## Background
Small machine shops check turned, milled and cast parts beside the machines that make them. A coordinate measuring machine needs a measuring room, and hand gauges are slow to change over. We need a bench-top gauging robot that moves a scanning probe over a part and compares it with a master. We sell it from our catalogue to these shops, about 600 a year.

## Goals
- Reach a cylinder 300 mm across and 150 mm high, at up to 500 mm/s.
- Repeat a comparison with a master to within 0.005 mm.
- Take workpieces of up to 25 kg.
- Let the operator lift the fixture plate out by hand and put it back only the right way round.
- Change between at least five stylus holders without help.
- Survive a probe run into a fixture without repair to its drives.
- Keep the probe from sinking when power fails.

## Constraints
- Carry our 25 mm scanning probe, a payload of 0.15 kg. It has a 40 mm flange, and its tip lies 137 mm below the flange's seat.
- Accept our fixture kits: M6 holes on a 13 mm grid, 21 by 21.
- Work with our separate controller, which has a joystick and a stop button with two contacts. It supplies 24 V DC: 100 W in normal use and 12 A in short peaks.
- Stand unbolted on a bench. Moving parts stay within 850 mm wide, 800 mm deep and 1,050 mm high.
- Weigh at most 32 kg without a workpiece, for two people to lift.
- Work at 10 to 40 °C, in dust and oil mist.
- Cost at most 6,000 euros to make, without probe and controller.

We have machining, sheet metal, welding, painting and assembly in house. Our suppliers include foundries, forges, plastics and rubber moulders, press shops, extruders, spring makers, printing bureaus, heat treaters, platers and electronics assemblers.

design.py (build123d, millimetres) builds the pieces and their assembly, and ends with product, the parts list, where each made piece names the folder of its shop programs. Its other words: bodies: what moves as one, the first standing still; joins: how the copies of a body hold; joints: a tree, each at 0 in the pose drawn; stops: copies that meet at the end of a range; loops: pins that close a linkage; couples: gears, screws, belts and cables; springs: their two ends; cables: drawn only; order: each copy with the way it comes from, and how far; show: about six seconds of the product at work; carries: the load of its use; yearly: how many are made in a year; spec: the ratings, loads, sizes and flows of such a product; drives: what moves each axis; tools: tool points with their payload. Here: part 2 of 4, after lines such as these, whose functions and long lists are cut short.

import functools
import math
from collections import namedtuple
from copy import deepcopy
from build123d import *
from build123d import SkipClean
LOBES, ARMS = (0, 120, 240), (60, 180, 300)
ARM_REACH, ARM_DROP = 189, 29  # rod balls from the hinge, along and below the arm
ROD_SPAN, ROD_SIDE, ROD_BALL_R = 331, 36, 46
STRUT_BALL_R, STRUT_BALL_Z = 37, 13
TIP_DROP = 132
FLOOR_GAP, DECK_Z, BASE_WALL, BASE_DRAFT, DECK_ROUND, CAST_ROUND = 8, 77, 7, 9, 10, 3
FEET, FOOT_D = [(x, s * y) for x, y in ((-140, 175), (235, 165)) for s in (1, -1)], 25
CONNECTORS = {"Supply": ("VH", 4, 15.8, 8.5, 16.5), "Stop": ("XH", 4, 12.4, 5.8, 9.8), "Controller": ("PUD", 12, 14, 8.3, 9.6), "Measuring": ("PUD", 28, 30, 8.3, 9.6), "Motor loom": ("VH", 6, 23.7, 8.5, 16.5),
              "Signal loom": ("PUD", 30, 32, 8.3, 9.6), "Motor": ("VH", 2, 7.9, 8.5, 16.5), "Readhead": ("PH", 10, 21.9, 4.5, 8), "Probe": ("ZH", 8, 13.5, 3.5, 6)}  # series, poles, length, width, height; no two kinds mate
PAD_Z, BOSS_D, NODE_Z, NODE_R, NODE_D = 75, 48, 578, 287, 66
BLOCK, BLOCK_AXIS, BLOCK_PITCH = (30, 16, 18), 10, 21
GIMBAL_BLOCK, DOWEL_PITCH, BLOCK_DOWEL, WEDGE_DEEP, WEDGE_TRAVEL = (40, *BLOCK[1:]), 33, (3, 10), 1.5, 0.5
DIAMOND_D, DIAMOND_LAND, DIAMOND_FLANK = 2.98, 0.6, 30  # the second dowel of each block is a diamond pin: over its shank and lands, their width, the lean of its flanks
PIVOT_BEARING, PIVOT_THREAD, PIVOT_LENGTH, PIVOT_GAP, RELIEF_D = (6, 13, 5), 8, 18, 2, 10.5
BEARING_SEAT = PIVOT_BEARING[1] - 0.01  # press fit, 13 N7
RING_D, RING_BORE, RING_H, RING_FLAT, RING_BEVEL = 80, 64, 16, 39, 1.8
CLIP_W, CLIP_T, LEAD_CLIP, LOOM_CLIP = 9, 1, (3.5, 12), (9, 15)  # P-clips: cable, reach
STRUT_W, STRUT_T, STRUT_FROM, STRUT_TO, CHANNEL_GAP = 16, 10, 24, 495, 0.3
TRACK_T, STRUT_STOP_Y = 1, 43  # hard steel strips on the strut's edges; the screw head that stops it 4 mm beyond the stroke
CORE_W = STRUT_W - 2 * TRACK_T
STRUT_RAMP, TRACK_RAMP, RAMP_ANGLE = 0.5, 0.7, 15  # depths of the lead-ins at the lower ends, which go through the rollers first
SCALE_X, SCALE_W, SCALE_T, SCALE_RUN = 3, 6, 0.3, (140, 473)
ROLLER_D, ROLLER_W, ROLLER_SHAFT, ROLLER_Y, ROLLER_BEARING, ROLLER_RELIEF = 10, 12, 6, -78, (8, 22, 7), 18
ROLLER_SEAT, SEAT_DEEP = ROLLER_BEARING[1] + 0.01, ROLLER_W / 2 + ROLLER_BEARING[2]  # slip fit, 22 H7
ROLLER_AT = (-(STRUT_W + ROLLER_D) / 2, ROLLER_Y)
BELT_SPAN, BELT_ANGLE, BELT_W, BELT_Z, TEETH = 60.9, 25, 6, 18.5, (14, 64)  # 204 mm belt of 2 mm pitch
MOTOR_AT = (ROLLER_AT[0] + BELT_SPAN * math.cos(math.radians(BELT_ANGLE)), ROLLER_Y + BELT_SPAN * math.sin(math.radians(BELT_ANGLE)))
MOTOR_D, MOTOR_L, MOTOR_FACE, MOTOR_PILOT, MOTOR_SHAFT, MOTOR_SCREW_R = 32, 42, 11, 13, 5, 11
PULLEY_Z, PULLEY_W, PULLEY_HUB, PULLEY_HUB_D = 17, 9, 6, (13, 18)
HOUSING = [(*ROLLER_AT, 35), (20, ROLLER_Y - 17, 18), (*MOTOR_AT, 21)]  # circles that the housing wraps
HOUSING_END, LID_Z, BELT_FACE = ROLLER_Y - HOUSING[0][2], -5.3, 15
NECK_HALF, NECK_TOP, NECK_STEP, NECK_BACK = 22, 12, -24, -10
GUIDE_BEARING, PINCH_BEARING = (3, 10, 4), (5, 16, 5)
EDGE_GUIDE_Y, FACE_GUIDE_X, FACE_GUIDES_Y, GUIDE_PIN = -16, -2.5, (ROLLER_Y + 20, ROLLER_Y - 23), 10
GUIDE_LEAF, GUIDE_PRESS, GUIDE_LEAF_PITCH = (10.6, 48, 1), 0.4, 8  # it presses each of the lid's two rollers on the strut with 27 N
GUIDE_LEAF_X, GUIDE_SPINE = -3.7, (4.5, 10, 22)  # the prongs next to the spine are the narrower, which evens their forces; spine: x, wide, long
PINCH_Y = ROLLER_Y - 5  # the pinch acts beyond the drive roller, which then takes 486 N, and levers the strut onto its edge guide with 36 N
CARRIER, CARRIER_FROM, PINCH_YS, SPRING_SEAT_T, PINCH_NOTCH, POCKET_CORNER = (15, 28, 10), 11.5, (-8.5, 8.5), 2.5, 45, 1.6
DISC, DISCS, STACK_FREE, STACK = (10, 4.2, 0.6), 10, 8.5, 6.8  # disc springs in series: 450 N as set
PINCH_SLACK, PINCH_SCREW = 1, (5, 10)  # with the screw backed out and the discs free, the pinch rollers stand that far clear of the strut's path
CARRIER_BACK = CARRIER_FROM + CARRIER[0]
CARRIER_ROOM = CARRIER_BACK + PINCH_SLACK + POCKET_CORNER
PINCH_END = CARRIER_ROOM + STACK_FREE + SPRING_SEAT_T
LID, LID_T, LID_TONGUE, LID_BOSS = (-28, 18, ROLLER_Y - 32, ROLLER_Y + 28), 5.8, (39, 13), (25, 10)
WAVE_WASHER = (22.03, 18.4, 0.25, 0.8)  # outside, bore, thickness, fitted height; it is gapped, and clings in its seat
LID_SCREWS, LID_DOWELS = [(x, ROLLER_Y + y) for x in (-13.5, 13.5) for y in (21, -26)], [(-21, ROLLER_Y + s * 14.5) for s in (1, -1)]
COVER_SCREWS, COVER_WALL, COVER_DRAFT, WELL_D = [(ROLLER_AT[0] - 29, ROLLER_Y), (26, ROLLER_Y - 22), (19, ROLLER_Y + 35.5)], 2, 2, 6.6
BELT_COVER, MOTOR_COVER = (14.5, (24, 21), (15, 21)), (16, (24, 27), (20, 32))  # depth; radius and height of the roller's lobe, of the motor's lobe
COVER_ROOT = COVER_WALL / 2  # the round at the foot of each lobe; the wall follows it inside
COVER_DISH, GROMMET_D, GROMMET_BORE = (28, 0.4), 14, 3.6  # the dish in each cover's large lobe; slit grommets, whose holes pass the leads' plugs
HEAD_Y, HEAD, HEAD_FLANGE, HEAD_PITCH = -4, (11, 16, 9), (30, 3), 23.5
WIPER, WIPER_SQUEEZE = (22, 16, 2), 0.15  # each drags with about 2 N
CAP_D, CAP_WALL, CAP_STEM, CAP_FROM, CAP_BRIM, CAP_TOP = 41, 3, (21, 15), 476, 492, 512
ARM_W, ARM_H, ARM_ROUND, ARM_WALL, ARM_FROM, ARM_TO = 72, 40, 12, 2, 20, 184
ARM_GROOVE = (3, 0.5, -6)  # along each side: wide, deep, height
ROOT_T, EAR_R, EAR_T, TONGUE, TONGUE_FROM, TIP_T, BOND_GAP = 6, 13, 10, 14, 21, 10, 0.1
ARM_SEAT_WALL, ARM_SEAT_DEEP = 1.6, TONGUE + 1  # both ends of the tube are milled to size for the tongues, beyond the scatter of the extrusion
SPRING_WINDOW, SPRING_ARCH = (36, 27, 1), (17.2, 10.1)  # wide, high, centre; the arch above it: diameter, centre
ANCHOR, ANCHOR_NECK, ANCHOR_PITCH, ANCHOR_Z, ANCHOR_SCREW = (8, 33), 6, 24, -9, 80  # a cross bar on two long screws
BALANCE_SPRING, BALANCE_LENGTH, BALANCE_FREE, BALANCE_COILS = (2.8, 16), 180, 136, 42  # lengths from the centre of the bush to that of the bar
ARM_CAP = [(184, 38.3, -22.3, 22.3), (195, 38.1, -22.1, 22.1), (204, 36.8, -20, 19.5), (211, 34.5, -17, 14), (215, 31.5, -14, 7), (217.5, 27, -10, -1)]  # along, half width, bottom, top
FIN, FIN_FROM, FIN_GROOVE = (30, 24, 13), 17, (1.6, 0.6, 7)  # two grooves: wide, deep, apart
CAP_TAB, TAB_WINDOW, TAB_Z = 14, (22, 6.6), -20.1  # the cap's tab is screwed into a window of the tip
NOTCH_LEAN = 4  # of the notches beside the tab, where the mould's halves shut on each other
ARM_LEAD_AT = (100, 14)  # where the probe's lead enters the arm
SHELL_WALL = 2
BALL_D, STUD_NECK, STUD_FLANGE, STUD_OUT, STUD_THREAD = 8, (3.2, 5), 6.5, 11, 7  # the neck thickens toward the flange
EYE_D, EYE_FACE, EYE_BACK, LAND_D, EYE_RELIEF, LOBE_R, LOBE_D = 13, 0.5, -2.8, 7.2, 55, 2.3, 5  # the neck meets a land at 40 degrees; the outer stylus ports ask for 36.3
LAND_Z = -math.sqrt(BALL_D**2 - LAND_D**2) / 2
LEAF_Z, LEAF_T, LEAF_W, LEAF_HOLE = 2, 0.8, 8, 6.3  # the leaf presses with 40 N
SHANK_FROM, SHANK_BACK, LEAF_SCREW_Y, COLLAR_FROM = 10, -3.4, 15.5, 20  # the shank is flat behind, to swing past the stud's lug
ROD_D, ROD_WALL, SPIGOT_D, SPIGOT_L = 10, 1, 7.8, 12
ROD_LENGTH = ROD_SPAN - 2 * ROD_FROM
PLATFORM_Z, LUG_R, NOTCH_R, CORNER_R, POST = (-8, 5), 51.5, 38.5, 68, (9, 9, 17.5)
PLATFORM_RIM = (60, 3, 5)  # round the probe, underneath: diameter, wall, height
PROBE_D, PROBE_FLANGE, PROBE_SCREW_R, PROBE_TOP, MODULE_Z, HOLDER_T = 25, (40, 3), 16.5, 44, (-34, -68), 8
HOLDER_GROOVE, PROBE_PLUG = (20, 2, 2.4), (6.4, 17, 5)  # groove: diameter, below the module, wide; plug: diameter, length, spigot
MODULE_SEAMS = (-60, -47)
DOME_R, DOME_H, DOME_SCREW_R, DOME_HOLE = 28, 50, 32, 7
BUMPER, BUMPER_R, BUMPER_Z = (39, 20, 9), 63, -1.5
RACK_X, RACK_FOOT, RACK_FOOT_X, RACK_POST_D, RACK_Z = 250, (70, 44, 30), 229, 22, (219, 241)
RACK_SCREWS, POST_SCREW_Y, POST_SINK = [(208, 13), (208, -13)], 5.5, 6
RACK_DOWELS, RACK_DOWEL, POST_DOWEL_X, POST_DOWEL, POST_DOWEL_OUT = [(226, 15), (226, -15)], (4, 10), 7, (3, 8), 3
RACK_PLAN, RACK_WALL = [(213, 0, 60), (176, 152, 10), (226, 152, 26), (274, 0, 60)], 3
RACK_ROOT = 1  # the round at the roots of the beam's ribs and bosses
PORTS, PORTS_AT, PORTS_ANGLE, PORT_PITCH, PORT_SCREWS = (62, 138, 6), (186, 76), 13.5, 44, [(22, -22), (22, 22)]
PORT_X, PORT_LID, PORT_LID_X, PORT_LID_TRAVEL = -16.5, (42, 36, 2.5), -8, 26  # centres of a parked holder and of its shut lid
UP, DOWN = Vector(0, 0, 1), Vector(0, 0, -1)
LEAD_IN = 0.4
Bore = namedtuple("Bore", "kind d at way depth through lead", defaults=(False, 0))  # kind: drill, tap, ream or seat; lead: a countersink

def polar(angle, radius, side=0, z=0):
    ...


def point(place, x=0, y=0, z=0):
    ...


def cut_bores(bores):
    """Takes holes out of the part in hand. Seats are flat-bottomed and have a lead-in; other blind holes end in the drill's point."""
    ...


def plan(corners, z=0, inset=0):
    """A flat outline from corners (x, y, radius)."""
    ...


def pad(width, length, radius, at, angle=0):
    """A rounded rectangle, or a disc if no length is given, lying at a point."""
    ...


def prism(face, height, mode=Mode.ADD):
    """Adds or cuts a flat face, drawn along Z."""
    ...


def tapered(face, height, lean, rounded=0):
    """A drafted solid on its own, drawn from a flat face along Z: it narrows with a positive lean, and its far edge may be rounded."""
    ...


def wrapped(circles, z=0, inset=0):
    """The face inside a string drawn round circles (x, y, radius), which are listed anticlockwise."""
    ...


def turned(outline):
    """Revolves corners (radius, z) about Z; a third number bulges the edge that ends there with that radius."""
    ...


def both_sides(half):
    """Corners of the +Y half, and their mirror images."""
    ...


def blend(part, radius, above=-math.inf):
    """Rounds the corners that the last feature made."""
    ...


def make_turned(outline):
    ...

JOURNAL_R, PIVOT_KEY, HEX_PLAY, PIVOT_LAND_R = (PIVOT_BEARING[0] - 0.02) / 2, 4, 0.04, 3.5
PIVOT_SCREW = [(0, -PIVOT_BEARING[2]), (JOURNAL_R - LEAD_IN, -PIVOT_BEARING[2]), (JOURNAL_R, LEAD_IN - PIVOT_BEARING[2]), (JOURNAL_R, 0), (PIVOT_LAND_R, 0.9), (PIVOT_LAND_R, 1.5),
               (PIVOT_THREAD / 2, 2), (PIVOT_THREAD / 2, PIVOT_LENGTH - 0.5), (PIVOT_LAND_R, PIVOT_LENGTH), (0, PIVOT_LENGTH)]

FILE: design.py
PIN_R, WEDGE_Z, WEDGE_ROOT = PIVOT_LAND_R - 0.01, PIVOT_GAP + BLOCK[1] / 2 + WEDGE_TRAVEL, 0.6
WEDGE = [(PIN_R, WEDGE_Z - WEDGE_DEEP), (PIN_R - WEDGE_DEEP + WEDGE_ROOT / math.sqrt(2), WEDGE_Z - WEDGE_ROOT / math.sqrt(2)),
         (PIN_R - WEDGE_DEEP + WEDGE_ROOT / math.sqrt(2), WEDGE_Z + WEDGE_ROOT / math.sqrt(2), WEDGE_ROOT), (PIN_R, WEDGE_Z + WEDGE_DEEP)]
GIMBAL_PIN = [*PIVOT_SCREW[:4], (PIN_R, PIVOT_SCREW[4][1]), *WEDGE, (PIN_R, PIVOT_LENGTH), (0, PIVOT_LENGTH)]


def make_gimbal_pin():
    """A cone-point screw from below bears on one flank of its groove: it drives the pin's cone into the bearing, and the pin against its bore, once the block is bolted down."""
    return make_turned(GIMBAL_PIN)


def pivot_seats(direction, half, relief, through=False):
    """Two opposed seats for 686 bearings, each with a relief that clears the inner ring."""
    ways = [Vector(direction) * s for s in (1, -1)]
    return [*(Bore("seat", BEARING_SEAT, w * half, -w, PIVOT_BEARING[2]) for w in ways), *(Bore("drill", RELIEF_D, w * half, -w, relief, through) for w in ways)]


RING = [(RING_BORE / 2 + RING_BEVEL, -RING_H / 2), (RING_D / 2 - 0.5, -RING_H / 2), (RING_D / 2, 0.5 - RING_H / 2), (RING_D / 2, RING_H / 2 - 0.5), (RING_D / 2 - 0.5, RING_H / 2), (RING_BORE / 2 + RING_BEVEL, RING_H / 2), (RING_BORE / 2, RING_H / 2 - RING_BEVEL), (RING_BORE / 2, RING_BEVEL - RING_H / 2)]
RING_SEATS = pivot_seats((0, 1, 0), RING_FLAT, 9, True)
RING_TAPS = [Bore("tap", PIVOT_THREAD, (s * RING_D / 2, 0, 0), (-s, 0, 0), 9, True) for s in (1, -1)]


def make_gimbal_ring():
    with BuildPart() as part:
        turned(RING)
        with GridLocations(0, 2 * RING_FLAT + 4, 1, 2):
            Box(30, 4, RING_H, mode=Mode.SUBTRACT)
        cut_bores([*RING_SEATS, *RING_TAPS])
    return part.part


# ---- Strut drive ----

CHANNEL_X, CHANNEL_Z = STRUT_W / 2 + CHANNEL_GAP, STRUT_T / 2 + CHANNEL_GAP
EDGE_GUIDE = ((STRUT_W + GUIDE_BEARING[1]) / 2, EDGE_GUIDE_Y)
FACE_GUIDE_Z, PINCH_X = (STRUT_T + GUIDE_BEARING[1]) / 2, (STRUT_W + PINCH_BEARING[1]) / 2
PIN_FLOOR = FACE_GUIDE_Z + GUIDE_BEARING[0] / 2
MOTOR_SCREWS = [Vector(*MOTOR_AT) + polar(BELT_ANGLE, 0, s * MOTOR_SCREW_R) for s in (1, -1)]
HEAD_SCREWS = [(SCALE_X, HEAD_Y + s * HEAD_PITCH / 2) for s in (1, -1)]
CHASSIS_LID_BORES = [
    Bore("seat", ROLLER_SEAT, (*ROLLER_AT, CHANNEL_Z), UP, SEAT_DEEP - CHANNEL_Z), Bore("drill", ROLLER_RELIEF, (*ROLLER_AT, CHANNEL_Z), UP, BELT_FACE - CHANNEL_Z, True),
    *(Bore("ream", 3, (x, y, LID_Z), UP, 6) for x, y in LID_DOWELS), *(Bore("tap", 3, (x, y, LID_Z), UP, 7.5) for x, y in (*LID_SCREWS, *COVER_SCREWS))]
CHASSIS_BELT_BORES = [*(Bore("tap", 2, (x, y, BELT_FACE), DOWN, 4.5) for x, y in HEAD_SCREWS), *(Bore("tap", 3, (x, y, BELT_FACE), DOWN, 7.5) for x, y in COVER_SCREWS),
                      Bore("ream", GUIDE_BEARING[0], (*EDGE_GUIDE, BELT_FACE), DOWN, BELT_FACE - CHANNEL_Z, True)]
CHASSIS_SEATS = pivot_seats((1, 0, 0), NECK_HALF, 6)
PINCH_TAP = Bore("tap", PINCH_SCREW[0], (PINCH_NOTCH + 0.1, PINCH_Y, 0), (-1, 0, 0), PINCH_NOTCH - PINCH_END + 0.1, True)


def face_guide_pockets(side, groove_from, groove_to):
    """Windows for the rollers on the strut's broad face, and grooves for their pins."""
    for y in FACE_GUIDES_Y:
        prism(pad(GUIDE_BEARING[2] + 1, GUIDE_BEARING[1] + 3, 1.6, (FACE_GUIDE_X, y, 0)), side * BELT_FACE, Mode.SUBTRACT)
        prism(pad(GUIDE_PIN + 3, GUIDE_BEARING[0] + 0.06, 1.5, (FACE_GUIDE_X, y, groove_from)), groove_to - groove_from, Mode.SUBTRACT)


def make_drive_chassis():
    neck = NECK_TOP - ROLLER_Y
    with BuildPart() as part:
        with BuildSketch(Plane.XY.offset(LID_Z)) as outline:
            add(wrapped(HOUSING))
            add(pad(2 * NECK_HALF, neck, 2, (0, NECK_TOP - neck / 2, 0)))
            fillet([v for v in outline.vertices() if abs(abs(v.X) - NECK_HALF) < 0.01 and ROLLER_Y < v.Y < NECK_STEP], 5.5)
            add(pad(20, 24, 5.2, (PINCH_NOTCH + 10, PINCH_Y - 3, 0)), mode=Mode.SUBTRACT)
        extrude(amount=BELT_FACE - LID_Z)
        prism(pad(2 * NECK_HALF, NECK_TOP - NECK_STEP, 2, (0, (NECK_TOP + NECK_STEP) / 2, LID_Z)), NECK_BACK - LID_Z)
        with BuildSketch(Plane.XY.offset(CHANNEL_Z)):
            with Locations((0, HOUSING_END / 2)):
                Rectangle(2 * CHANNEL_X, -2 * HOUSING_END)
            with Locations(ROLLER_AT):
                Circle(ROLLER_BEARING[1] / 2 + 1)
            with Locations(*((PINCH_X + PINCH_SLACK / 2, PINCH_Y + y) for y in PINCH_YS)):
                Circle(PINCH_BEARING[1] / 2 + PINCH_SLACK)
            with Locations(EDGE_GUIDE):
                Circle(GUIDE_BEARING[1] / 2 + 0.7)
            with Locations(*((-CHANNEL_X + 1.5, y) for y in FACE_GUIDES_Y)):
                Circle(3.2)
            add(pad(CARRIER_ROOM, CARRIER[1] + 0.2, POCKET_CORNER, (CARRIER_ROOM / 2, PINCH_Y, 0)))
            add(pad(PINCH_END - CARRIER_FROM, DISC[0] + 0.8, POCKET_CORNER, ((PINCH_END + CARRIER_FROM) / 2, PINCH_Y, 0)))
        extrude(amount=NECK_BACK - CHANNEL_Z, mode=Mode.SUBTRACT)
        face_guide_pockets(1, 0, PIN_FLOOR)
        prism(pad(MOTOR_D + 2.5, MOTOR_D + 0.5, MOTOR_D / 2, (*MOTOR_AT, MOTOR_FACE), BELT_ANGLE), LID_Z - MOTOR_FACE, Mode.SUBTRACT)
        with BuildSketch():  # slots, to tension the belt
            with Locations(MOTOR_AT):
                SlotCenterToCenter(2, MOTOR_PILOT + 0.1, BELT_ANGLE)
            with Locations(*MOTOR_SCREWS):
                SlotCenterToCenter(2, 3.4, BELT_ANGLE)
            add(pad(HEAD[0] + 0.6, HEAD[1] + 1, 1.6, (SCALE_X - 1.5, HEAD_Y, 0)))
        extrude(amount=BELT_FACE, mode=Mode.SUBTRACT)
        cut_bores([*CHASSIS_LID_BORES, *CHASSIS_BELT_BORES, *CHASSIS_SEATS, PINCH_TAP])
    return part.part


LID_BACK, LID_PIN_STOP, LID_SEAT_Z = LID_Z - LID_T, GUIDE_BEARING[0] - PIN_FLOOR + GUIDE_PRESS + 0.2, -SEAT_DEEP - WAVE_WASHER[3]
GUIDE_LEAF_Y = sum(FACE_GUIDES_Y) / 2
GUIDE_LEAF_SCREWS = [(GUIDE_SPINE[0], GUIDE_LEAF_Y + s * GUIDE_LEAF_PITCH / 2) for s in (1, -1)]
LID_TAPS = [Bore("tap", 3, (x, y, LID_BACK), UP, LID_T, True) for x, y in GUIDE_LEAF_SCREWS]
LID_BORES = [Bore("seat", ROLLER_SEAT, (*ROLLER_AT, LID_Z), DOWN, LID_Z - LID_SEAT_Z), Bore("drill", ROLLER_RELIEF, (*ROLLER_AT, LID_Z), DOWN, LID_BOSS[1], True),
             *(Bore("ream", 3.03, (x, y, LID_Z), DOWN, LID_T, True) for x, y in LID_DOWELS), *(Bore("drill", 3.4, (x, y, LID_Z), DOWN, LID_T, True) for x, y in LID_SCREWS)]


def make_drive_lid():
    """Its rollers' pins float in slots, between the slots' floors and the guide leaf."""
    x0, x1, y0, y1 = LID
    reach, half = LID_TONGUE[0], LID_TONGUE[1] / 2
    with BuildPart() as part:
        prism(plan([(x0, y0, 12), (x1, y0, 3), (x1, PINCH_Y - half, 3.2), (reach, PINCH_Y - half, 3), (reach, PINCH_Y + half, 3), (x1, PINCH_Y + half, 3.2), (x1, y1, 3), (x0, y1, 12)], LID_Z), -LID_T)
        prism(pad(LID_BOSS[0], 0, 0, (*ROLLER_AT, LID_Z)), -LID_BOSS[1])
        face_guide_pockets(-1, LID_BACK, LID_PIN_STOP)
        cut_bores([*LID_BORES, *LID_TAPS])
    return part.part


def make_guide_leaf():
    """Screwed flat on the lid by its spine, beside the bearing's boss; each forked end is lifted by a roller's pin."""
    with BuildPart() as part:
        with BuildSketch():
            with Locations((GUIDE_LEAF_X, GUIDE_LEAF_Y)):
                RectangleRounded(*GUIDE_LEAF[:2], 1)
            with Locations((GUIDE_SPINE[0], GUIDE_LEAF_Y)):
                RectangleRounded(*GUIDE_SPINE[1:], 3)
            with Locations(*((FACE_GUIDE_X, y) for y in FACE_GUIDES_Y)):
                RectangleRounded(GUIDE_BEARING[2] + 1, GUIDE_BEARING[1] + 2, 1, mode=Mode.SUBTRACT)
            with Locations(ROLLER_AT):
                Circle(LID_BOSS[0] / 2 + 0.5, mode=Mode.SUBTRACT)
            with Locations(*GUIDE_LEAF_SCREWS):
                Circle(3.2 / 2, mode=Mode.SUBTRACT)
        extrude(amount=GUIDE_LEAF[2])
    return part.part


SEAT_R, SHAFT_R, SHAFT_END, FLAT_DEEP = (ROLLER_BEARING[0] + 0.006) / 2, (ROLLER_SHAFT - 0.03) / 2, PULLEY_Z + PULLEY_W + PULLEY_HUB, 0.5  # journals 8 k5
SEAT_FROM, SHAFT_FROM = ROLLER_W / 2, SEAT_DEEP + 1
DRIVE_ROLLER = [(0, -SEAT_DEEP), (SEAT_R - LEAD_IN, -SEAT_DEEP), (SEAT_R, LEAD_IN - SEAT_DEEP), (SEAT_R, -SEAT_FROM), (ROLLER_D / 2, -SEAT_FROM), (ROLLER_D / 2, SEAT_FROM), (SEAT_R, SEAT_FROM),
                (SEAT_R, SHAFT_FROM - LEAD_IN), (SHAFT_R + 0.6, SHAFT_FROM), (SHAFT_R, SHAFT_FROM + 0.6, 0.6), (SHAFT_R, SHAFT_END - LEAD_IN), (SHAFT_R - LEAD_IN, SHAFT_END), (0, SHAFT_END)]


def shaft_flat(radius):
    """The flat that a pulley's set screw bears on."""
    with Locations((radius - FLAT_DEEP, 0, SHAFT_END)):
        Box(2, 8, PULLEY_HUB, align=(Align.MIN, Align.CENTER, Align.MAX), mode=Mode.SUBTRACT)


def make_drive_roller():
    with BuildPart() as part:
        turned(DRIVE_ROLLER)
        shaft_flat(ROLLER_SHAFT / 2)
    return part.part


FORK = PINCH_BEARING[2] / 2 + 0.3
CARRIER_SECTION = both_sides([(CARRIER_BACK, CARRIER[2] / 2), (CARRIER_FROM, CARRIER[2] / 2), (CARRIER_FROM, FORK), (CARRIER_BACK - 2, FORK)])  # x, z
CARRIER_BORES = [*(Bore("ream", PINCH_BEARING[0], (PINCH_X, y, CARRIER[2] / 2), DOWN, CARRIER[2], True) for y in PINCH_YS), Bore("drill", DISC[1], (CARRIER_BACK, 0, 0), (-1, 0, 0), 2, True)]


def make_pinch_carrier():
    with BuildPart() as part:
        with BuildSketch(Plane.XZ):
            Polygon(*CARRIER_SECTION, align=None)
        extrude(amount=CARRIER[1] / 2, both=True)
        cut_bores(CARRIER_BORES)
    return part.part


def make_coil(wire, outer, length):
    with BuildPart() as part:
        prism(pad(outer, 0, 0, (0, 0, 0)), length)
        prism(pad(outer - 2 * wire, 0, 0, (0, 0, 0)), length, Mode.SUBTRACT)
    return part.part


SPIGOT_R, SPIGOT_END = DISC[1] / 2 - 0.1, -STACK - 4  # the seat's spigot guides the discs, and stays in the carrier when they are slack
SPRING_SEAT = [(0, SPIGOT_END), (SPIGOT_R - LEAD_IN, SPIGOT_END), (SPIGOT_R, SPIGOT_END + LEAD_IN), (SPIGOT_R, 0), (4.9, 0), (4.9, SPRING_SEAT_T), (0, SPRING_SEAT_T)]


def make_spring_seat():
    return make_turned(SPRING_SEAT)


def cover_shape(sizes, side, wall=0):
    """A drive cover's tray with its two round lobes, from the rim outward; with a wall, the room inside it."""
    depth, *lobes = sizes
    with BuildPart() as part:
        add(tapered(wrapped(HOUSING, 0, wall), side * (depth - wall), COVER_DRAFT, 4 - wall))
        for at, (radius, height) in zip((ROLLER_AT, MOTOR_AT), lobes):
            add(tapered(pad(2 * (radius - wall), 0, 0, (*at, side * 4)), side * (height - wall - 4), COVER_DRAFT, 4 - wall))
            blend(part, COVER_ROOT + wall)
        add([tapered(pad(WELL_D + 1.6 * wall, 0, 0, (x, y, side * (COVER_WALL - wall))), side * 40, -1) for x, y in COVER_SCREWS], mode=Mode.SUBTRACT)
        if wall:
            add([tapered(pad(3.4, 0, 0, (x, y, 0)), side * COVER_WALL, -1) for x, y in COVER_SCREWS])
        else:
            add(tapered(pad(COVER_DISH[0], 0, 0, (*ROLLER_AT, side * (lobes[0][1] - COVER_DISH[1]))), side, -30), mode=Mode.SUBTRACT)
            if side < 0:
                add(tapered(pad(GROMMET_D, 0, 0, (*MOTOR_AT, COVER_WALL - lobes[1][1])), -4, -1), mode=Mode.SUBTRACT)
    return part.part


def make_shell(body, room):
    with BuildPart() as part:
        add(body)
        add(room, mode=Mode.SUBTRACT)
    return part.part


def make_belt_cover():
    return make_shell(cover_shape(BELT_COVER, 1), cover_shape(BELT_COVER, 1, COVER_WALL))


def make_motor_cover():
    return make_shell(cover_shape(MOTOR_COVER, -1), cover_shape(MOTOR_COVER, -1, COVER_WALL))


def make_wiper():
    with BuildPart() as part:
        with BuildSketch():
            Rectangle(*WIPER[:2])
            Rectangle(STRUT_W - 2 * WIPER_SQUEEZE, STRUT_T - 2 * WIPER_SQUEEZE, mode=Mode.SUBTRACT)
        extrude(amount=WIPER[2])
    return part.part


STRUT_SECTION = [(-CORE_W / 2, -STRUT_T / 2), (CORE_W / 2, -STRUT_T / 2), (CORE_W / 2, STRUT_T / 2), *((SCALE_X + i * (SCALE_W + 0.1) / 2, STRUT_T / 2 - j * SCALE_T) for i, j in ((1, 0), (1, 1), (-1, 1), (-1, 0))), (-CORE_W / 2, STRUT_T / 2)]  # x, z
STRUT_BORES = [Bore("drill", ROD_D - 2 * ROD_WALL, (0, STRUT_FROM, 0), (0, 1, 0), SPIGOT_L + 1), Bore("tap", 4, (0, STRUT_TO, 0), (0, -1, 0), 10), Bore("tap", 3, (0, STRUT_STOP_Y, STRUT_T / 2), DOWN, STRUT_T, True)]


def ramp(face_z, deep):
    """Cuts a lead-in into the face at that height, at the lower end of a strut or track."""
    corners = [(STRUT_FROM, face_z), (STRUT_FROM, face_z - math.copysign(deep, face_z)), (STRUT_FROM + deep / math.tan(math.radians(RAMP_ANGLE)), face_z)]
    extrude(Face(Wire.make_polygon([(0, y, z) for y, z in corners])), STRUT_W, both=True, mode=Mode.SUBTRACT)


def make_strut():
    with BuildPart() as part:
        with BuildSketch(Plane.XZ.offset(-STRUT_TO)):
            Polygon(*STRUT_SECTION, align=None)
        extrude(amount=STRUT_TO - STRUT_FROM)
        for s in (1, -1):
            ramp(s * STRUT_T / 2, STRUT_RAMP)
        cut_bores(STRUT_BORES)
    return part.part


def make_track():
    """Bonded on an edge of the strut, for the drive, pinch and edge rollers to run on"""
    with BuildPart() as part:
        with BuildSketch(Plane.XZ.offset(-STRUT_TO)):
            Rectangle(STRUT_T, TRACK_T, align=(Align.CENTER, Align.MIN))
        extrude(amount=STRUT_TO - STRUT_FROM)
        ramp(TRACK_T, TRACK_RAMP)
    return part.part


def cap_head(wall=0):
    """The strut cap above its brim."""
    r, high = CAP_D / 2 - wall, CAP_TOP - CAP_BRIM - wall
    with BuildPart() as part:
        turned([(0, 0), (r, 0), (r - 0.15, 5), (r - 11, high, -15 + wall), (0, high)])
        if not wall:
            add(tapered(pad(10, 0, 0, (0, 0, STRUT_TO - CAP_BRIM + 3)), high, -2), mode=Mode.SUBTRACT)
    return part.part


def cap_stem():
    """The stem and the ribs under the head, before the strut's socket is cut."""
    low = CAP_FROM - CAP_BRIM
    with BuildPart() as part:
        add(tapered(pad(*CAP_STEM, 4, (0, 0, low)), CAP_TOP - CAP_FROM - 2.5, -1))
        add([tapered(pad(CAP_D, 1.6, 0, (0, 0, 0), a), CAP_TOP - CAP_BRIM, -0.7) for a in (30, 90, 150)])
    return part.part


def cap_socket():
    with BuildPart() as part:
        add(tapered(pad(STRUT_W + 0.1, STRUT_T + 0.1, 0, (0, 0, STRUT_TO - CAP_BRIM)), CAP_FROM - STRUT_TO, -0.6))
        add(tapered(pad(4.5, 0, 0, (0, 0, STRUT_TO - CAP_BRIM)), 3, 1))
    return part.part


def make_strut_cap():
    with BuildPart() as part:
        add(make_shell(cap_head(), cap_head(CAP_WALL) - cap_stem()))
        add(cap_stem().split(Plane.XY, Keep.BOTTOM))
        add(cap_socket(), mode=Mode.SUBTRACT)
    return part.part


# ---- Arm ----

def across_arm(x):
    return Plane.YZ.offset(x)


ARM_LEAD_BORE = Bore("drill", GROMMET_D, (*ARM_LEAD_AT, -ARM_H / 2), UP, ARM_WALL, True)


def arm_inside(wall):
    return pad(ARM_W - 2 * wall, ARM_H - 2 * wall, ARM_ROUND - wall, (0, 0, 0))


def arm_section():
    wide, deep, high = ARM_GROOVE
    radius = (wide**2 / 4 + deep**2) / (2 * deep)
    with BuildSketch() as sketch:
        add(arm_inside(0))
        add(arm_inside(ARM_WALL), mode=Mode.SUBTRACT)
        with Locations(*((s * (ARM_W / 2 + radius - deep), high) for s in (1, -1))):
            Circle(radius, mode=Mode.SUBTRACT)
    return sketch.sketch.face()


def make_arm_tube():
    with BuildPart() as part:
        extrude(across_arm(ARM_FROM) * arm_section(), ARM_TO - ARM_FROM, dir=(1, 0, 0))
        for x, s in ((ARM_FROM, 1), (ARM_TO, -1)):
            extrude(across_arm(x) * arm_inside(ARM_SEAT_WALL), ARM_SEAT_DEEP, dir=(s, 0, 0), mode=Mode.SUBTRACT)
        cut_bores([ARM_LEAD_BORE])
    return part.part

def arm_tongues(x, length):
    """Two tongues with chamfered ends, which are bonded into the sides of the arm's tube."""
    with BuildPart() as part:
        with BuildSketch(across_arm(x)):
            add(arm_inside(ARM_SEAT_WALL + BOND_GAP))
            Rectangle(2 * TONGUE_FROM, ARM_H, mode=Mode.SUBTRACT)
        extrude(amount=length)
        chamfer(part.edges().filter_by_position(Axis.X, x + length - 0.01, x + length + 0.01), LEAD_IN)
    return part.part


ROOT_SEATS = pivot_seats((0, 1, 0), ARM_W / 2, EAR_T, True)
EAR_FROM = ARM_W / 2 - EAR_T


def make_arm_root():
    with BuildPart() as part:
        with BuildSketch(across_arm(ARM_FROM)):
            RectangleRounded(ARM_W, ARM_H, ARM_ROUND)
            with Locations((0, SPRING_WINDOW[2])):
                RectangleRounded(*SPRING_WINDOW[:2], 6, mode=Mode.SUBTRACT)
            with Locations((0, SPRING_ARCH[1])):
                Circle(SPRING_ARCH[0] / 2, mode=Mode.SUBTRACT)
        extrude(amount=-ROOT_T)
        add(arm_tongues(ARM_FROM, TONGUE))
        for s in (1, -1):
            with BuildSketch(Plane.XZ.offset(s * EAR_FROM)):
                with Locations(((ARM_FROM - ROOT_T - EAR_R) / 2, 0)):
                    Rectangle(ARM_FROM - ROOT_T + EAR_R, 2 * EAR_R)
            extrude(amount=s * EAR_T)
        with BuildSketch(across_arm(ARM_FROM)):
            RectangleRounded(ARM_W, ARM_H, ARM_ROUND)
        extrude(amount=2 * ARM_FROM, both=True, mode=Mode.INTERSECT)
        cut_bores(ROOT_SEATS)
    return part.part


LUG_HALF = ROD_SIDE - STUD_OUT
TIP_STUD_BORES = [Bore("tap", 4, (ARM_REACH, s * LUG_HALF, -ARM_DROP), (0, -s, 0), STUD_THREAD + 1.5) for s in (1, -1)]
TIP_ANCHOR_BORES = [Bore("drill", 4.2, (ARM_TO + TIP_T, s * ANCHOR_PITCH / 2, ANCHOR_Z), (-1, 0, 0), TIP_T, True) for s in (1, -1)]
TAB_X = ARM_TO + TIP_T / 2
TIP_CAP_BORES = [Bore("drill", 6.2, (TAB_X, 0, -ARM_DROP - 5), UP, TAB_Z - TAB_WINDOW[1] + ARM_DROP + 5, True), Bore("tap", 3, (TAB_X, 0, TAB_Z), UP, 7.5)]


def make_arm_tip():
    with BuildPart() as part:
        with BuildSketch(across_arm(ARM_TO)) as outline:
            RectangleRounded(ARM_W, ARM_H, ARM_ROUND)
            with Locations((0, -ARM_DROP + 5)):
                RectangleRounded(2 * LUG_HALF, 20, 1)
            fillet([v for v in outline.vertices() if abs(abs(v.X) - LUG_HALF) < 0.01 and v.Y > -ARM_H / 2], 3.2)
            with Locations((15, 7), (-15, 7)):
                RectangleRounded(10, 16, 3.5, mode=Mode.SUBTRACT)
            with Locations((0, TAB_Z - TAB_WINDOW[1] / 2)):
                SlotOverall(*TAB_WINDOW, mode=Mode.SUBTRACT)
        extrude(amount=TIP_T)
        add(arm_tongues(ARM_TO, -TONGUE))
        cut_bores([*TIP_STUD_BORES, *TIP_CAP_BORES, *TIP_ANCHOR_BORES])
    return part.part


def arm_cap_shape(wall=0):
    rows = [(x - wall * max(x - 204, 0) / 16, half - wall, low + wall, high - wall) for x, half, low, high in ARM_CAP]
    with BuildPart() as part:
        for run in (rows[:2], rows[1:]):  # the collar round the tip, and the nose
            for x, half, low, high in run:
                with BuildSketch(across_arm(x)):
                    with Locations((0, (low + high) / 2)):
                        RectangleRounded(2 * half, high - low, min(ARM_ROUND + 2.2 - wall, 0.42 * (high - low)))
            loft()
        if wall:  # notches for the tip's lug, which leave the tab between them
            notch = LUG_HALF + 4 - CAP_TAB / 2
            add([Rot(0, 90, 0) * tapered(pad(14, notch, 0, (ARM_H / 2, s * (CAP_TAB + notch) / 2, ARM_TO)), TIP_T + 0.3, NOTCH_LEAN) for s in (1, -1)])
    return part.part


TAB_BORE = Bore("drill", 3.4, (TAB_X, 0, ARM_CAP[0][2]), UP, SHELL_WALL + 0.5, True)


def make_arm_cap():
    """Comes off for setting the balance spring."""
    with BuildPart() as part:
        add(make_shell(arm_cap_shape(), arm_cap_shape(SHELL_WALL)))
        cut_bores([TAB_BORE])
    return part.part


def arm_fin_shape(wall=0):
    length, width, high = FIN
    with BuildPart() as part:
        for share, reach in ((0, 1), (0.4, 0.88), (0.75, 0.64), (1, 0.34)):
            with BuildSketch(Plane.XY.offset(share * (high - wall))):
                start, end = wall + 0.6 * share, reach * length - wall * (1 + share / 2)
                with Locations(((start + end) / 2, 0)):
                    RectangleRounded(end - start, width - 2 * wall - 5 * share, 3.5 - wall)
        loft()
    return part.part


def arm_fin_body():
    """The fin's outside, with two grooves down its slope."""
    wide, deep, apart = FIN_GROOVE
    with BuildPart() as grooves:
        add([tapered(pad(FIN[0], wide, 0, (FIN[0] / 2 + 4, s * apart / 2, 2)), FIN[2], -1) for s in (1, -1)])
        add(arm_fin_shape(deep), mode=Mode.SUBTRACT)
    return make_shell(arm_fin_shape(), grooves.part)


def make_arm_fin():
    return make_shell(arm_fin_body(), arm_fin_shape(SHELL_WALL))


ANCHOR_R, ANCHOR_END, ANCHOR_COVE = ANCHOR[0] / 2, ANCHOR[1] / 2, 2.5
ANCHOR_WAIST = math.sqrt(ANCHOR_COVE**2 - (ANCHOR_COVE - ANCHOR_R + ANCHOR_NECK / 2) ** 2)
SPRING_ANCHOR = [(0, -ANCHOR_END), (ANCHOR_R - LEAD_IN, -ANCHOR_END), (ANCHOR_R, LEAD_IN - ANCHOR_END), (ANCHOR_R, -ANCHOR_WAIST), (ANCHOR_R, ANCHOR_WAIST, ANCHOR_COVE), (ANCHOR_R, ANCHOR_END), (0, ANCHOR_END)]
ANCHOR_TAPS = [Bore("tap", 4, (ANCHOR_R, 0, s * ANCHOR_PITCH / 2), (-1, 0, 0), ANCHOR[0], True) for s in (1, -1)]


def make_spring_anchor():
    """The spring's outer hook lies in its waist. At the ends of its screws it leaves the spring slack, to be hooked on the spider; they then draw it out from the arm's tip"""
    with BuildPart() as part:
        turned(SPRING_ANCHOR)
        cut_bores(ANCHOR_TAPS)
    return part.part


def make_balance_spring():
    return make_coil(*BALANCE_SPRING, BALANCE_LENGTH)


# ---- Rods and their joints ----

def make_rod():
    return make_coil(ROD_WALL, ROD_D, ROD_LENGTH)


EYE_T, EYE_TAP = EYE_FACE - EYE_BACK, Bore("tap", 2.5, (0, LEAF_SCREW_Y, LEAF_Z), DOWN, LEAF_Z - SHANK_BACK, True)


def eye_paddle():
    return wrapped([(0, 0, EYE_D / 2), (0, SHANK_FROM + 2, 3.5)], EYE_FACE)


def eye_hole():
    """Three lobes, which hold grease, leave three lands 120 degrees apart."""
    with BuildSketch(Plane.XY.offset(EYE_FACE)) as sketch:
        Circle(LAND_D / 2)
        with PolarLocations(LOBE_R, 3, 90):
            Circle(LOBE_D / 2)
    return sketch.sketch.face()


def eye_blank():
    with BuildPart() as part:
        with Locations(Rot(-90, 0, 0)):
            add(make_turned([(0, SHANK_FROM), (ROD_D / 2, SHANK_FROM), (ROD_D / 2, STRUT_FROM), (SPIGOT_D / 2, STRUT_FROM), (SPIGOT_D / 2, STRUT_FROM + SPIGOT_L - 0.6), (SPIGOT_D / 2 - 0.6, STRUT_FROM + SPIGOT_L), (0, STRUT_FROM + SPIGOT_L)]))
        prism(pad(20, 2 * COLLAR_FROM, 0, (0, 0, SHANK_BACK)), -ROD_D, Mode.SUBTRACT)
        prism(eye_paddle(), -EYE_T)
        add(make_turned([(0, EYE_BACK), (LAND_D / 2 + (LAND_Z - EYE_BACK) * math.tan(math.radians(EYE_RELIEF)), EYE_BACK), (LAND_D / 2, LAND_Z), (0, LAND_Z)]), mode=Mode.SUBTRACT)  # room for the stud to swing
    return part.part


def make_eye():
    """Its lands are cut to the ball's own sphere and run on straight past its equator, so that no thrust along the link can lift the ball. They bear 10 MPa from the leaf, and 30 when the drive slips."""
    with BuildPart() as part:
        add(eye_blank())
        prism(pad(20, 2 * COLLAR_FROM, 0, (0, 0, LEAF_Z)), ROD_D, Mode.SUBTRACT)
        prism(eye_hole(), -EYE_T, Mode.SUBTRACT)
        add(make_turned([(0, -BALL_D / 2), (BALL_D / 2, 0, -BALL_D / 2), (BALL_D / 2, LEAF_Z), (0, LEAF_Z)]), mode=Mode.SUBTRACT)
        cut_bores([EYE_TAP])
    return part.part


def make_leaf():
    """Presses the ball on the eye's lands; its square end lies against the eye's collar."""
    with BuildPart() as part:
        with BuildSketch():
            Circle(LEAF_W / 2 + 1)
            Rectangle(LEAF_W, COLLAR_FROM - 0.2, align=(Align.CENTER, Align.MIN))
            Circle(LEAF_HOLE / 2, mode=Mode.SUBTRACT)
            with Locations((0, LEAF_SCREW_Y)):
                Circle(2.8 / 2, mode=Mode.SUBTRACT)
        extrude(amount=LEAF_T)
    return part.part


# ---- Platform ----

PLATFORM_BORES = [Bore("seat", PROBE_D + 0.05, (0, 0, PLATFORM_Z[1]), DOWN, PLATFORM_Z[1] - PLATFORM_Z[0], True),
                  *(Bore("tap", 2.5, polar(a, r, 0, PLATFORM_Z[1]), DOWN, 6.5) for angles, r in ((LOBES, PROBE_SCREW_R), (ARMS, DOME_SCREW_R)) for a in angles)]
PLATFORM_STUD_BORES = [*(Bore("tap", 4, polar(a, ROD_BALL_R, s * LUG_HALF), polar(a, 0, -s), STUD_THREAD + 1.5) for a in ARMS for s in (-1, 1)),
                       *(Bore("tap", 4, polar(a, STRUT_BALL_R, STUD_OUT, STRUT_BALL_Z), polar(a, 0, 1), POST[1], True) for a in LOBES)]


def corner_half(radius):
    """Half the width of the platform's corner at a radius."""
    return (NOTCH_R - radius / 2) / math.sin(math.pi / 3)


def make_platform():
    low, high = PLATFORM_Z
    corners = []
    for a in LOBES:
        side = [(*tuple(polar(-60, LUG_R, LUG_HALF))[:2], 1), (*tuple(polar(-60, NOTCH_R, LUG_HALF))[:2], 2.6), (CORNER_R, -corner_half(CORNER_R), 0)]
        corners += [(*tuple(polar(a, x, y))[:2], r) for x, y, r in both_sides(side)]
    with BuildPart() as part:
        prism(plan(corners, low), high - low)
        for a in LOBES:
            prism(pad(*POST[:2], 1.5, polar(a, STRUT_BALL_R - 0.5, STUD_OUT + POST[1] / 2, high), a), POST[2] - high)
        with BuildSketch(Plane.XY.offset(low)):
            Circle(PLATFORM_RIM[0] / 2)
            Circle(PLATFORM_RIM[0] / 2 - PLATFORM_RIM[1], mode=Mode.SUBTRACT)
        extrude(amount=-PLATFORM_RIM[2])
        cut_bores([*PLATFORM_BORES, *PLATFORM_STUD_BORES])
    return part.part


def dome_shape(wall=0):
    with BuildPart() as part:
        turned([(0, 0), (DOME_R - wall, 0), (DOME_R - 0.6 - wall, 12), (9 - wall / 2, DOME_H - wall, -52 + wall), (0, DOME_H - wall)])
        if not wall:
            add([tapered(pad(16, 8, 3.9, polar(a, DOME_SCREW_R - 4), a), SHELL_WALL, 1) for a in ARMS])
            add([tapered(pad(2.9, 0, 0, polar(a, DOME_SCREW_R)), SHELL_WALL, -1) for a in ARMS], mode=Mode.SUBTRACT)
            add(tapered(pad(DOME_HOLE, 0, 0, (0, 0, DOME_H - SHELL_WALL)), 3, -1), mode=Mode.SUBTRACT)
    return part.part


def make_dome():
    return make_shell(dome_shape(), dome_shape(SHELL_WALL))


def bumper_shape(wall=0):
    width, high, deep = BUMPER
    with BuildPart() as part:
        add(tapered(pad(width - 2 * wall, high - 2 * wall, 9 - wall, (0, 0, 0)), deep - wall, 3, 6 - wall))
        if wall:  # ribs that the platform's corner is bonded between and against
            add([tapered(pad(1.1, high, 0, (s * (corner_half(CORNER_R - 3) + 0.7), 0, CORNER_R - BUMPER_R - 3)), deep, -0.6) for s in (1, -1)], mode=Mode.SUBTRACT)
            add(tapered(pad(1.4, high, 0, (0, 0, CORNER_R - BUMPER_R)), deep, -1), mode=Mode.SUBTRACT)
    return part.part


def make_bumper():
    return make_shell(bumper_shape(), bumper_shape(SHELL_WALL))


# ---- Stylus rack ----

RACK_FOOT_Z = PAD_Z
POST_FROM, POST_TO = RACK_FOOT_Z + RACK_FOOT[2] - POST_SINK, RACK_Z[1] - RACK_WALL
RACK_FOOT_TOP = [Bore("seat", RACK_POST_D + 0.1, (RACK_X - RACK_FOOT_X, 0, RACK_FOOT[2]), DOWN, POST_SINK),
                 *(Bore("drill", 6.6, (x - RACK_FOOT_X, y, RACK_FOOT[2]), DOWN, RACK_FOOT[2], True) for x, y in RACK_SCREWS), *(Bore("seat", 11, (x - RACK_FOOT_X, y, RACK_FOOT[2]), DOWN, 15) for x, y in RACK_SCREWS)]
RACK_FOOT_UNDER = [Bore("drill", 4.5, (RACK_X - RACK_FOOT_X, s * POST_SCREW_Y, 14), UP, RACK_FOOT[2] - POST_SINK - 14, True) for s in (1, -1)]
RACK_FOOT_DOWELS = [Bore("ream", RACK_DOWEL[0], (x - RACK_FOOT_X, y, 0), UP, RACK_DOWEL[1] / 2) for x, y in RACK_DOWELS]
RACK_SEAT_DOWELS = [Bore("ream", POST_DOWEL[0] + 0.02, (RACK_X - RACK_FOOT_X + s * POST_DOWEL_X, 0, RACK_FOOT[2] - POST_SINK), DOWN, POST_DOWEL_OUT + 1) for s in (1, -1)]


def make_rack_foot():
    with BuildPart() as part:
        prism(pad(*RACK_FOOT[:2], 6, (0, 0, 0)), RACK_FOOT[2])
        prism(pad(22, 34, 6, (RACK_X - RACK_FOOT_X - 2, 0, 0)), RACK_FOOT_UNDER[0].at[2], Mode.SUBTRACT)
        cut_bores([*RACK_FOOT_TOP, *RACK_FOOT_UNDER, *RACK_FOOT_DOWELS, *RACK_SEAT_DOWELS])
    return part.part


POST_BORES = [bore for z, w in ((0, UP), (POST_TO - POST_FROM, DOWN)) for s in (1, -1)
              for bore in (Bore("tap", 4, (0, s * POST_SCREW_Y, z), w, 11.5), Bore("ream", POST_DOWEL[0], (s * POST_DOWEL_X, 0, z), w, POST_DOWEL[1] - POST_DOWEL_OUT))]


def make_rack_post():
    with BuildPart() as part:
        prism(pad(RACK_POST_D, 0, 0, (0, 0, 0)), POST_TO - POST_FROM)
        cut_bores(POST_BORES)
    return part.part


PORT_PLACES = [Pos(PORTS_AT[0], s * PORTS_AT[1], RACK_Z[1]) * Rot(0, 0, s * PORTS_ANGLE) for s in (1, -1)]
PORT_FIXINGS = [point(place, x, y) for place in PORT_PLACES for x, y in PORT_SCREWS]


def rack_beam_shape(wall=0):
    high = RACK_Z[1] - RACK_Z[0]
    with BuildPart() as part:
        add(tapered(plan(both_sides(RACK_PLAN), 0, wall), high - wall, 2, 5 - wall))
        if wall:
            ribs = [*(pad(1.8, 70, 0, (RACK_X - 28, s * (PORTS_AT[1] + 8), 8), s * PORTS_ANGLE + 90) for s in (1, -1)), *(pad(*rib, 0, (RACK_X - back, 0, 8)) for rib, back in (((1.8, 64), 0), ((70, 1.8), 8)))]
            bosses = [pad(RACK_POST_D + 4.5, 0, 0, (RACK_X, 0, 7)), *(pad(7, 0, 0, (p.X, p.Y, 10)) for p in PORT_FIXINGS)]
            add([*(tapered(rib, high, -0.6) for rib in ribs), *(tapered(boss, high, -1) for boss in bosses)], mode=Mode.SUBTRACT)
            blend(part, RACK_ROOT, high / 2)
            add(tapered(pad(RACK_POST_D + 0.1, 0, 0, (RACK_X, 0, high - wall)), 7 - high + wall, -0.6))
        else:
            add([tapered(pad(4.5, 0, 0, (RACK_X, s * POST_SCREW_Y, high - RACK_WALL)), 4, -1) for s in (1, -1)], mode=Mode.SUBTRACT)
            add([tapered(pad(POST_DOWEL[0] + 0.02, 0, 0, (RACK_X + s * POST_DOWEL_X, 0, high - RACK_WALL)), 4, -0.5) for s in (1, -1)], mode=Mode.SUBTRACT)
            add([tapered(pad(2.7, 0, 0, (p.X, p.Y, 12)), high, -0.5) for p in PORT_FIXINGS], mode=Mode.SUBTRACT)
    return part.part


def make_rack_beam():
    return make_shell(rack_beam_shape(), rack_beam_shape(RACK_WALL))



def hex_socket(z, across, deep):
    with BuildSketch(Plane.XY.offset(z)) as sketch:
        RegularPolygon(across / 2, 6, major_radius=False)
    extrude(sketch.sketch, -deep, mode=Mode.SUBTRACT)


@functools.cache
def make_cap_screw(d, length):
    """ISO 4762"""
    head, key = {2: (3.8, 1.5), 2.5: (4.5, 2), 3: (5.5, 2.5), 4: (7, 3), 5: (8.5, 4), 6: (10, 5)}[d]
    with BuildPart() as part:
        turned([(0, -length), (d / 2, -length), (d / 2, 0), (head / 2, 0), (head / 2, 0.9 * d), (head / 2 - 0.1 * d, d), (0, d)])
        hex_socket(d, key, 0.55 * d)
    return part.part


@functools.cache
def make_button_screw(d, length):
    """ISO 7380; the 3.5 is a pan-head screw for plastics"""
    head, high, key = {2.5: (4.7, 1.4, 1.5), 3: (5.7, 1.65, 2), 3.5: (6.6, 2.9, 2), 4: (7.6, 2.2, 2.5), 5: (9.5, 2.75, 3)}[d]
    with BuildPart() as part:
        turned([(0, -length), (d / 2, -length), (d / 2, 0), (head / 2, 0), (head / 2, 0.15 * high), (0.65 * key, high, -0.6 * head), (0, high)])
        hex_socket(high, key, 0.7 * high)
    return part.part


def make_sunk_screw(d, length):
    """ISO 10642"""
    with BuildPart() as part:
        turned([(0, -length), (d / 2, -length), (d / 2, -0.62 * d), (1.12 * d, 0), (0, 0)])
        hex_socket(0, 0.625 * d, 0.45 * d)
    return part.part


def make_set_screw(d, length):
    """ISO 4026"""
    with BuildPart() as part:
        prism(pad(d, 0, 0, (0, 0, 0)), -length)
        hex_socket(0, d / 2, 0.4 * length)
    return part.part


def make_wedge_screw():
    """ISO 4027 M4 x 6, placed by the point of its cone."""
    with BuildPart() as part:
        turned([(0, 0.2), (0.2, 0.2), (2, 2), (2, 6.2), (0, 6.2)])
        hex_socket(6.2, 2, 2.3)
    return part.part


@functools.cache
def make_dowel(d, length):
    """ISO 2338 and ISO 8734; the pressed ones are m6, up to 0.012 over their H7 holes, and are drawn at nominal size"""
    return make_turned([(0, 0), (d / 2 - 0.3, 0), (d / 2, 0.3), (d / 2, length - 0.3), (d / 2 - 0.3, length), (0, length)])


def make_diamond_pin():
    """Bonded into a block with retaining compound, in a setting plate that holds its lands square to the line of centres.
    It clocks the block about the round dowel, and lets the casting's two holes lie 0.07 nearer or further apart"""
    length, r, slope = BLOCK_DOWEL[1], DIAMOND_D / 2, math.tan(math.radians(DIAMOND_FLANK))
    tip = math.sqrt(r**2 - (DIAMOND_LAND / 2) ** 2) + DIAMOND_LAND / 2 / slope
    with BuildPart() as part:
        add(Pos(0, 0, -length / 2) * make_dowel(DIAMOND_D, length))
        with BuildSketch():
            Circle(DIAMOND_D)
            Polygon((tip * slope, 0), (0, tip), (-tip * slope, 0), (0, -tip), align=None, mode=Mode.SUBTRACT)
        extrude(amount=-length / 2, mode=Mode.SUBTRACT)
    return part.part


def make_nut(d, across, high):
    with BuildPart() as part:
        with BuildSketch():
            RegularPolygon(across / 2, 6, major_radius=False)
            Circle(d / 2, mode=Mode.SUBTRACT)
        extrude(amount=high)
    return part.part


def make_bearing(bore, outside, width):
    """Inner and outer ring."""
    split = bore + 0.31 * (outside - bore)
    return make_coil((split - bore) / 2, split, width), make_coil((outside - split - 0.08) / 2, outside, width)


def make_ball(d):
    with BuildPart() as part:
        Sphere(d / 2)
    return part.part


def make_ball_stud():
    r, neck, flange = BALL_D / 2, STUD_NECK[0] / 2, STUD_FLANGE / 2
    with BuildPart() as part:
        turned([(0, -STUD_OUT - STUD_THREAD), (2, -STUD_OUT - STUD_THREAD), (2, -STUD_OUT), (flange, -STUD_OUT), (flange, 1 - STUD_OUT), (STUD_NECK[1] / 2, 1.5 - STUD_OUT), (neck, -math.sqrt(r**2 - neck**2)), (r, 0, -r), (0, r, -r)])
        hex_socket(r, 2, 2.5)
    return part.part


def make_foot():
    return make_turned([(0, -FLOOR_GAP), (FOOT_D / 2 - 2, -FLOOR_GAP), (FOOT_D / 2, 0), (3, 0), (3, 10), (0, 10)])


MOTOR_BACK = MOTOR_FACE - MOTOR_L


def make_motor_case():
    with BuildPart() as part:
        bore = MOTOR_SHAFT / 2 + 0.03
        turned([(0, MOTOR_BACK), (MOTOR_D / 2, MOTOR_BACK), (MOTOR_D / 2, MOTOR_FACE), (MOTOR_PILOT / 2, MOTOR_FACE), (MOTOR_PILOT / 2, MOTOR_FACE + 1.5), (bore, MOTOR_FACE + 1.5),
                (bore, MOTOR_FACE - 6), (12.5, MOTOR_FACE - 6), (12.5, MOTOR_BACK + 8), (bore, MOTOR_BACK + 8), (bore, MOTOR_BACK + 2), (0, MOTOR_BACK + 2)])
        cut_bores([Bore("drill", 3, (0, s * MOTOR_SCREW_R, MOTOR_FACE), DOWN, 5, True) for s in (1, -1)])
    return part.part


def make_motor_rotor():
    r = MOTOR_SHAFT / 2
    with BuildPart() as part:
        turned([(0, MOTOR_BACK + 2.1), (r, MOTOR_BACK + 2.1), (r, MOTOR_BACK + 8.1), (12, MOTOR_BACK + 8.1), (12, MOTOR_FACE - 6.1), (r, MOTOR_FACE - 6.1), (r, SHAFT_END), (0, SHAFT_END)])
        shaft_flat(r)
    return part.part


PULLEY_R, PULLEY_SCREW_Z = [2 * teeth / math.tau for teeth in TEETH], SHAFT_END - PULLEY_HUB / 2


def make_pulley(k, bore):
    r, hub, top = PULLEY_R[k], PULLEY_HUB_D[k] / 2, PULLEY_Z + PULLEY_W
    with BuildPart() as part:
        turned([(bore / 2, PULLEY_Z), (r + 1.9, PULLEY_Z), (r + 1.9, PULLEY_Z + 1), (r, PULLEY_Z + 1), (r, top - 1), (r + 1.9, top - 1), (r + 1.9, top), (hub, top), (hub, SHAFT_END), (bore / 2, SHAFT_END)])
        cut_bores([Bore("drill", 3, (hub, 0, PULLEY_SCREW_Z), (-1, 0, 0), hub, True)])
    return part.part


def make_belt():
    wheels = [(*MOTOR_AT, PULLEY_R[0]), (*ROLLER_AT, PULLEY_R[1])]
    with BuildPart() as part:
        prism(wrapped(wheels, BELT_Z, -0.8), BELT_W)
        prism(wrapped(wheels, BELT_Z), BELT_W, Mode.SUBTRACT)
    return part.part


def make_readhead():
    with BuildPart() as part:
        prism(pad(*HEAD[:2], 1.5, (SCALE_X - 1.5, HEAD_Y, BELT_FACE)), -HEAD[2])
        prism(pad(HEAD[0], HEAD_FLANGE[0], 1.5, (SCALE_X - 1.5, HEAD_Y, BELT_FACE)), HEAD_FLANGE[1])
        cut_bores([Bore("drill", 2.4, (x, y, BELT_FACE), UP, HEAD_FLANGE[1], True) for x, y in HEAD_SCREWS])
    return part.part


def make_scale():
    with BuildPart() as part:
        prism(pad(SCALE_W, SCALE_RUN[1] - SCALE_RUN[0], 0, (SCALE_X, sum(SCALE_RUN) / 2, STRUT_T / 2 - SCALE_T)), SCALE_T - 0.1)
    return part.part


def make_wave_washer():
    outside, bore, thick, high = WAVE_WASHER
    with BuildPart() as part:
        with BuildSketch(Plane.XZ):
            with BuildLine():
                for z in (0, thick):
                    ThreePointArc((-outside / 2, z), (0, z + high - thick), (outside / 2, z))
                for s in (1, -1):
                    Line((s * outside / 2, 0), (s * outside / 2, thick))
            make_face()
        extrude(amount=outside, both=True)
        add(make_coil((outside - bore) / 2, outside - 0.01, high), mode=Mode.INTERSECT)
    return part.part


def make_disc_stack():
    """The discs in series, as set."""
    outer, inner, thick, step = DISC[0] / 2, DISC[1] / 2, DISC[2], STACK / DISCS
    crest = lambda r, first: [(r, min(max(k * step + s * thick, 0), STACK)) for k in range(first, DISCS + 1, 2) for s in (-1, 1)]
    root = lambda r, first: [(r, k * step) for k in range(first, DISCS + 1, 2)]
    side = lambda r, inward, first: sorted([*crest(r, first), *root(r + inward, 1 - first)], key=lambda corner: corner[1])
    return make_turned([*side(outer, -2, 0), *reversed(side(inner, 2, 1))])


def make_clip(cable, reach):
    with BuildPart() as part:
        with BuildSketch(Plane.YZ):
            with Locations((-CLIP_W / 2, 0)):
                Rectangle(reach + CLIP_W / 2, CLIP_T, align=Align.MIN)
            with Locations((reach, -cable / 2 - 0.2)):
                Circle(cable / 2 + 1.1)
                Circle(cable / 2 + 0.1, mode=Mode.SUBTRACT)
        extrude(amount=CLIP_W / 2, both=True)
        cut_bores([Bore("drill", 4.3, (0, 0, 0), UP, CLIP_T, True)])
    return part.part


def make_grommet():
    r, bore, lip = GROMMET_D / 2, GROMMET_BORE / 2, 1.5
    return make_turned([(bore, -lip), (r + lip, -lip), (r + lip, 0), (r, 0), (r, ARM_WALL), (r + lip, ARM_WALL), (r + lip, ARM_WALL + lip), (bore, ARM_WALL + lip)])


def make_connector(name):
    series, poles, length, width, high = CONNECTORS[name]
    with BuildPart() as part:
        prism(pad(width, length, 0.3, (0, 0, 0)), 0.6 * high)
        prism(pad(width - 2, length - 1.4, 0.3, (-0.4, 0, 0)), high)
        prism(pad(2, 4, 0.3, (width / 2 - 1, 0, 0)), high - 1)  # the latch
    return part.part


def make_probe_body():
    r, (flange, thick), z = PROBE_D / 2, PROBE_FLANGE, PLATFORM_Z[1]
    with BuildPart() as part:
        turned([(0, MODULE_Z[0]), (r, MODULE_Z[0]), (r, z), (flange / 2, z), (flange / 2, z + thick), (r, z + thick), (r, PROBE_TOP), (PROBE_PLUG[2] / 2, PROBE_TOP), (PROBE_PLUG[2] / 2, PROBE_TOP - PROBE_PLUG[2]), (0, PROBE_TOP - PROBE_PLUG[2])])
        cut_bores([Bore("drill", 2.9, polar(a, PROBE_SCREW_R, 0, z), UP, thick, True) for a in LOBES])
    return part.part


def make_probe_plug():
    """It passes through the dome's hole."""
    d, length, spigot = PROBE_PLUG
    return make_turned([(0, -spigot), (spigot / 2, -spigot), (spigot / 2, 0), (d / 2, 0), (d / 2, length - 3), (d / 2 - 1, length), (0, length)])


def make_probe_module():
    r = PROBE_D / 2
    seams = [(r - deep, z + up) for z in MODULE_SEAMS for deep, up in ((0, -0.4), (0.4, 0), (0, 0.4))]
    return make_turned([(0, MODULE_Z[1]), (r - 1, MODULE_Z[1]), (r, MODULE_Z[1] + 1), *seams, (r, MODULE_Z[0] - 0.6), (r - 0.6, MODULE_Z[0]), (0, MODULE_Z[0])])


STYLUS_Z = MODULE_Z[1] - HOLDER_T


def make_stylus_holder():
    """A change port's lips enter its groove, and hold it while the probe lifts off its magnets."""
    r, root, top = PROBE_D / 2, HOLDER_GROOVE[0] / 2, MODULE_Z[1] - HOLDER_GROOVE[1]
    low = top - HOLDER_GROOVE[2]
    with BuildPart() as part:
        turned([(0, STYLUS_Z), (3.5, STYLUS_Z), (r, low - 1), (r, low), (root, low), (root, top), (r, top), (r, MODULE_Z[1]), (0, MODULE_Z[1])])
        cut_bores([Bore("drill", 3, (0, 0, STYLUS_Z), UP, 5, True)])  # M3 stylus thread
    return part.part


def make_stylus():
    ball, stem = 2.5, 1.25
    return make_turned([(0, -TIP_DROP), (ball, ball - TIP_DROP, -ball), (stem, ball - TIP_DROP + math.sqrt(ball**2 - stem**2), -ball), (stem, STYLUS_Z - 10), (2, STYLUS_Z - 8), (2, STYLUS_Z), (1.5, STYLUS_Z), (1.5, STYLUS_Z + 3.5), (0, STYLUS_Z + 3.5)])


def make_change_ports():
    """Three ports, each with a lip for a stylus holder's groove and a lead-in at its mouth."""
    deep, long, thick = PORTS
    lip, reach = thick - HOLDER_GROOVE[1], PORT_X + deep / 2
    with BuildPart() as part:
        prism(pad(deep, long, 2, (0, 0, 0)), thick)
        prism(pad(34, long - 4, 2, (17 - deep / 2, 0, 0)), -10)
        for z, high, wide in ((-10, 10 + thick, HOLDER_GROOVE[0] + 0.4), (lip, thick, PROBE_D + 2), (lip - HOLDER_GROOVE[2] + 0.4, -20, PROBE_D + 2)):
            with BuildSketch(Plane.XY.offset(z)):
                with Locations(*((-deep / 2, k * PORT_PITCH) for k in (-1, 0, 1))):
                    SlotCenterToCenter(2 * reach, wide)
                    RegularPolygon(PROBE_D / 2, 4)
            extrude(amount=high, mode=Mode.SUBTRACT)
        cut_bores([Bore("drill", 3.9, (x, y, thick), DOWN, thick, True) for x, y in PORT_SCREWS])
    return part.part
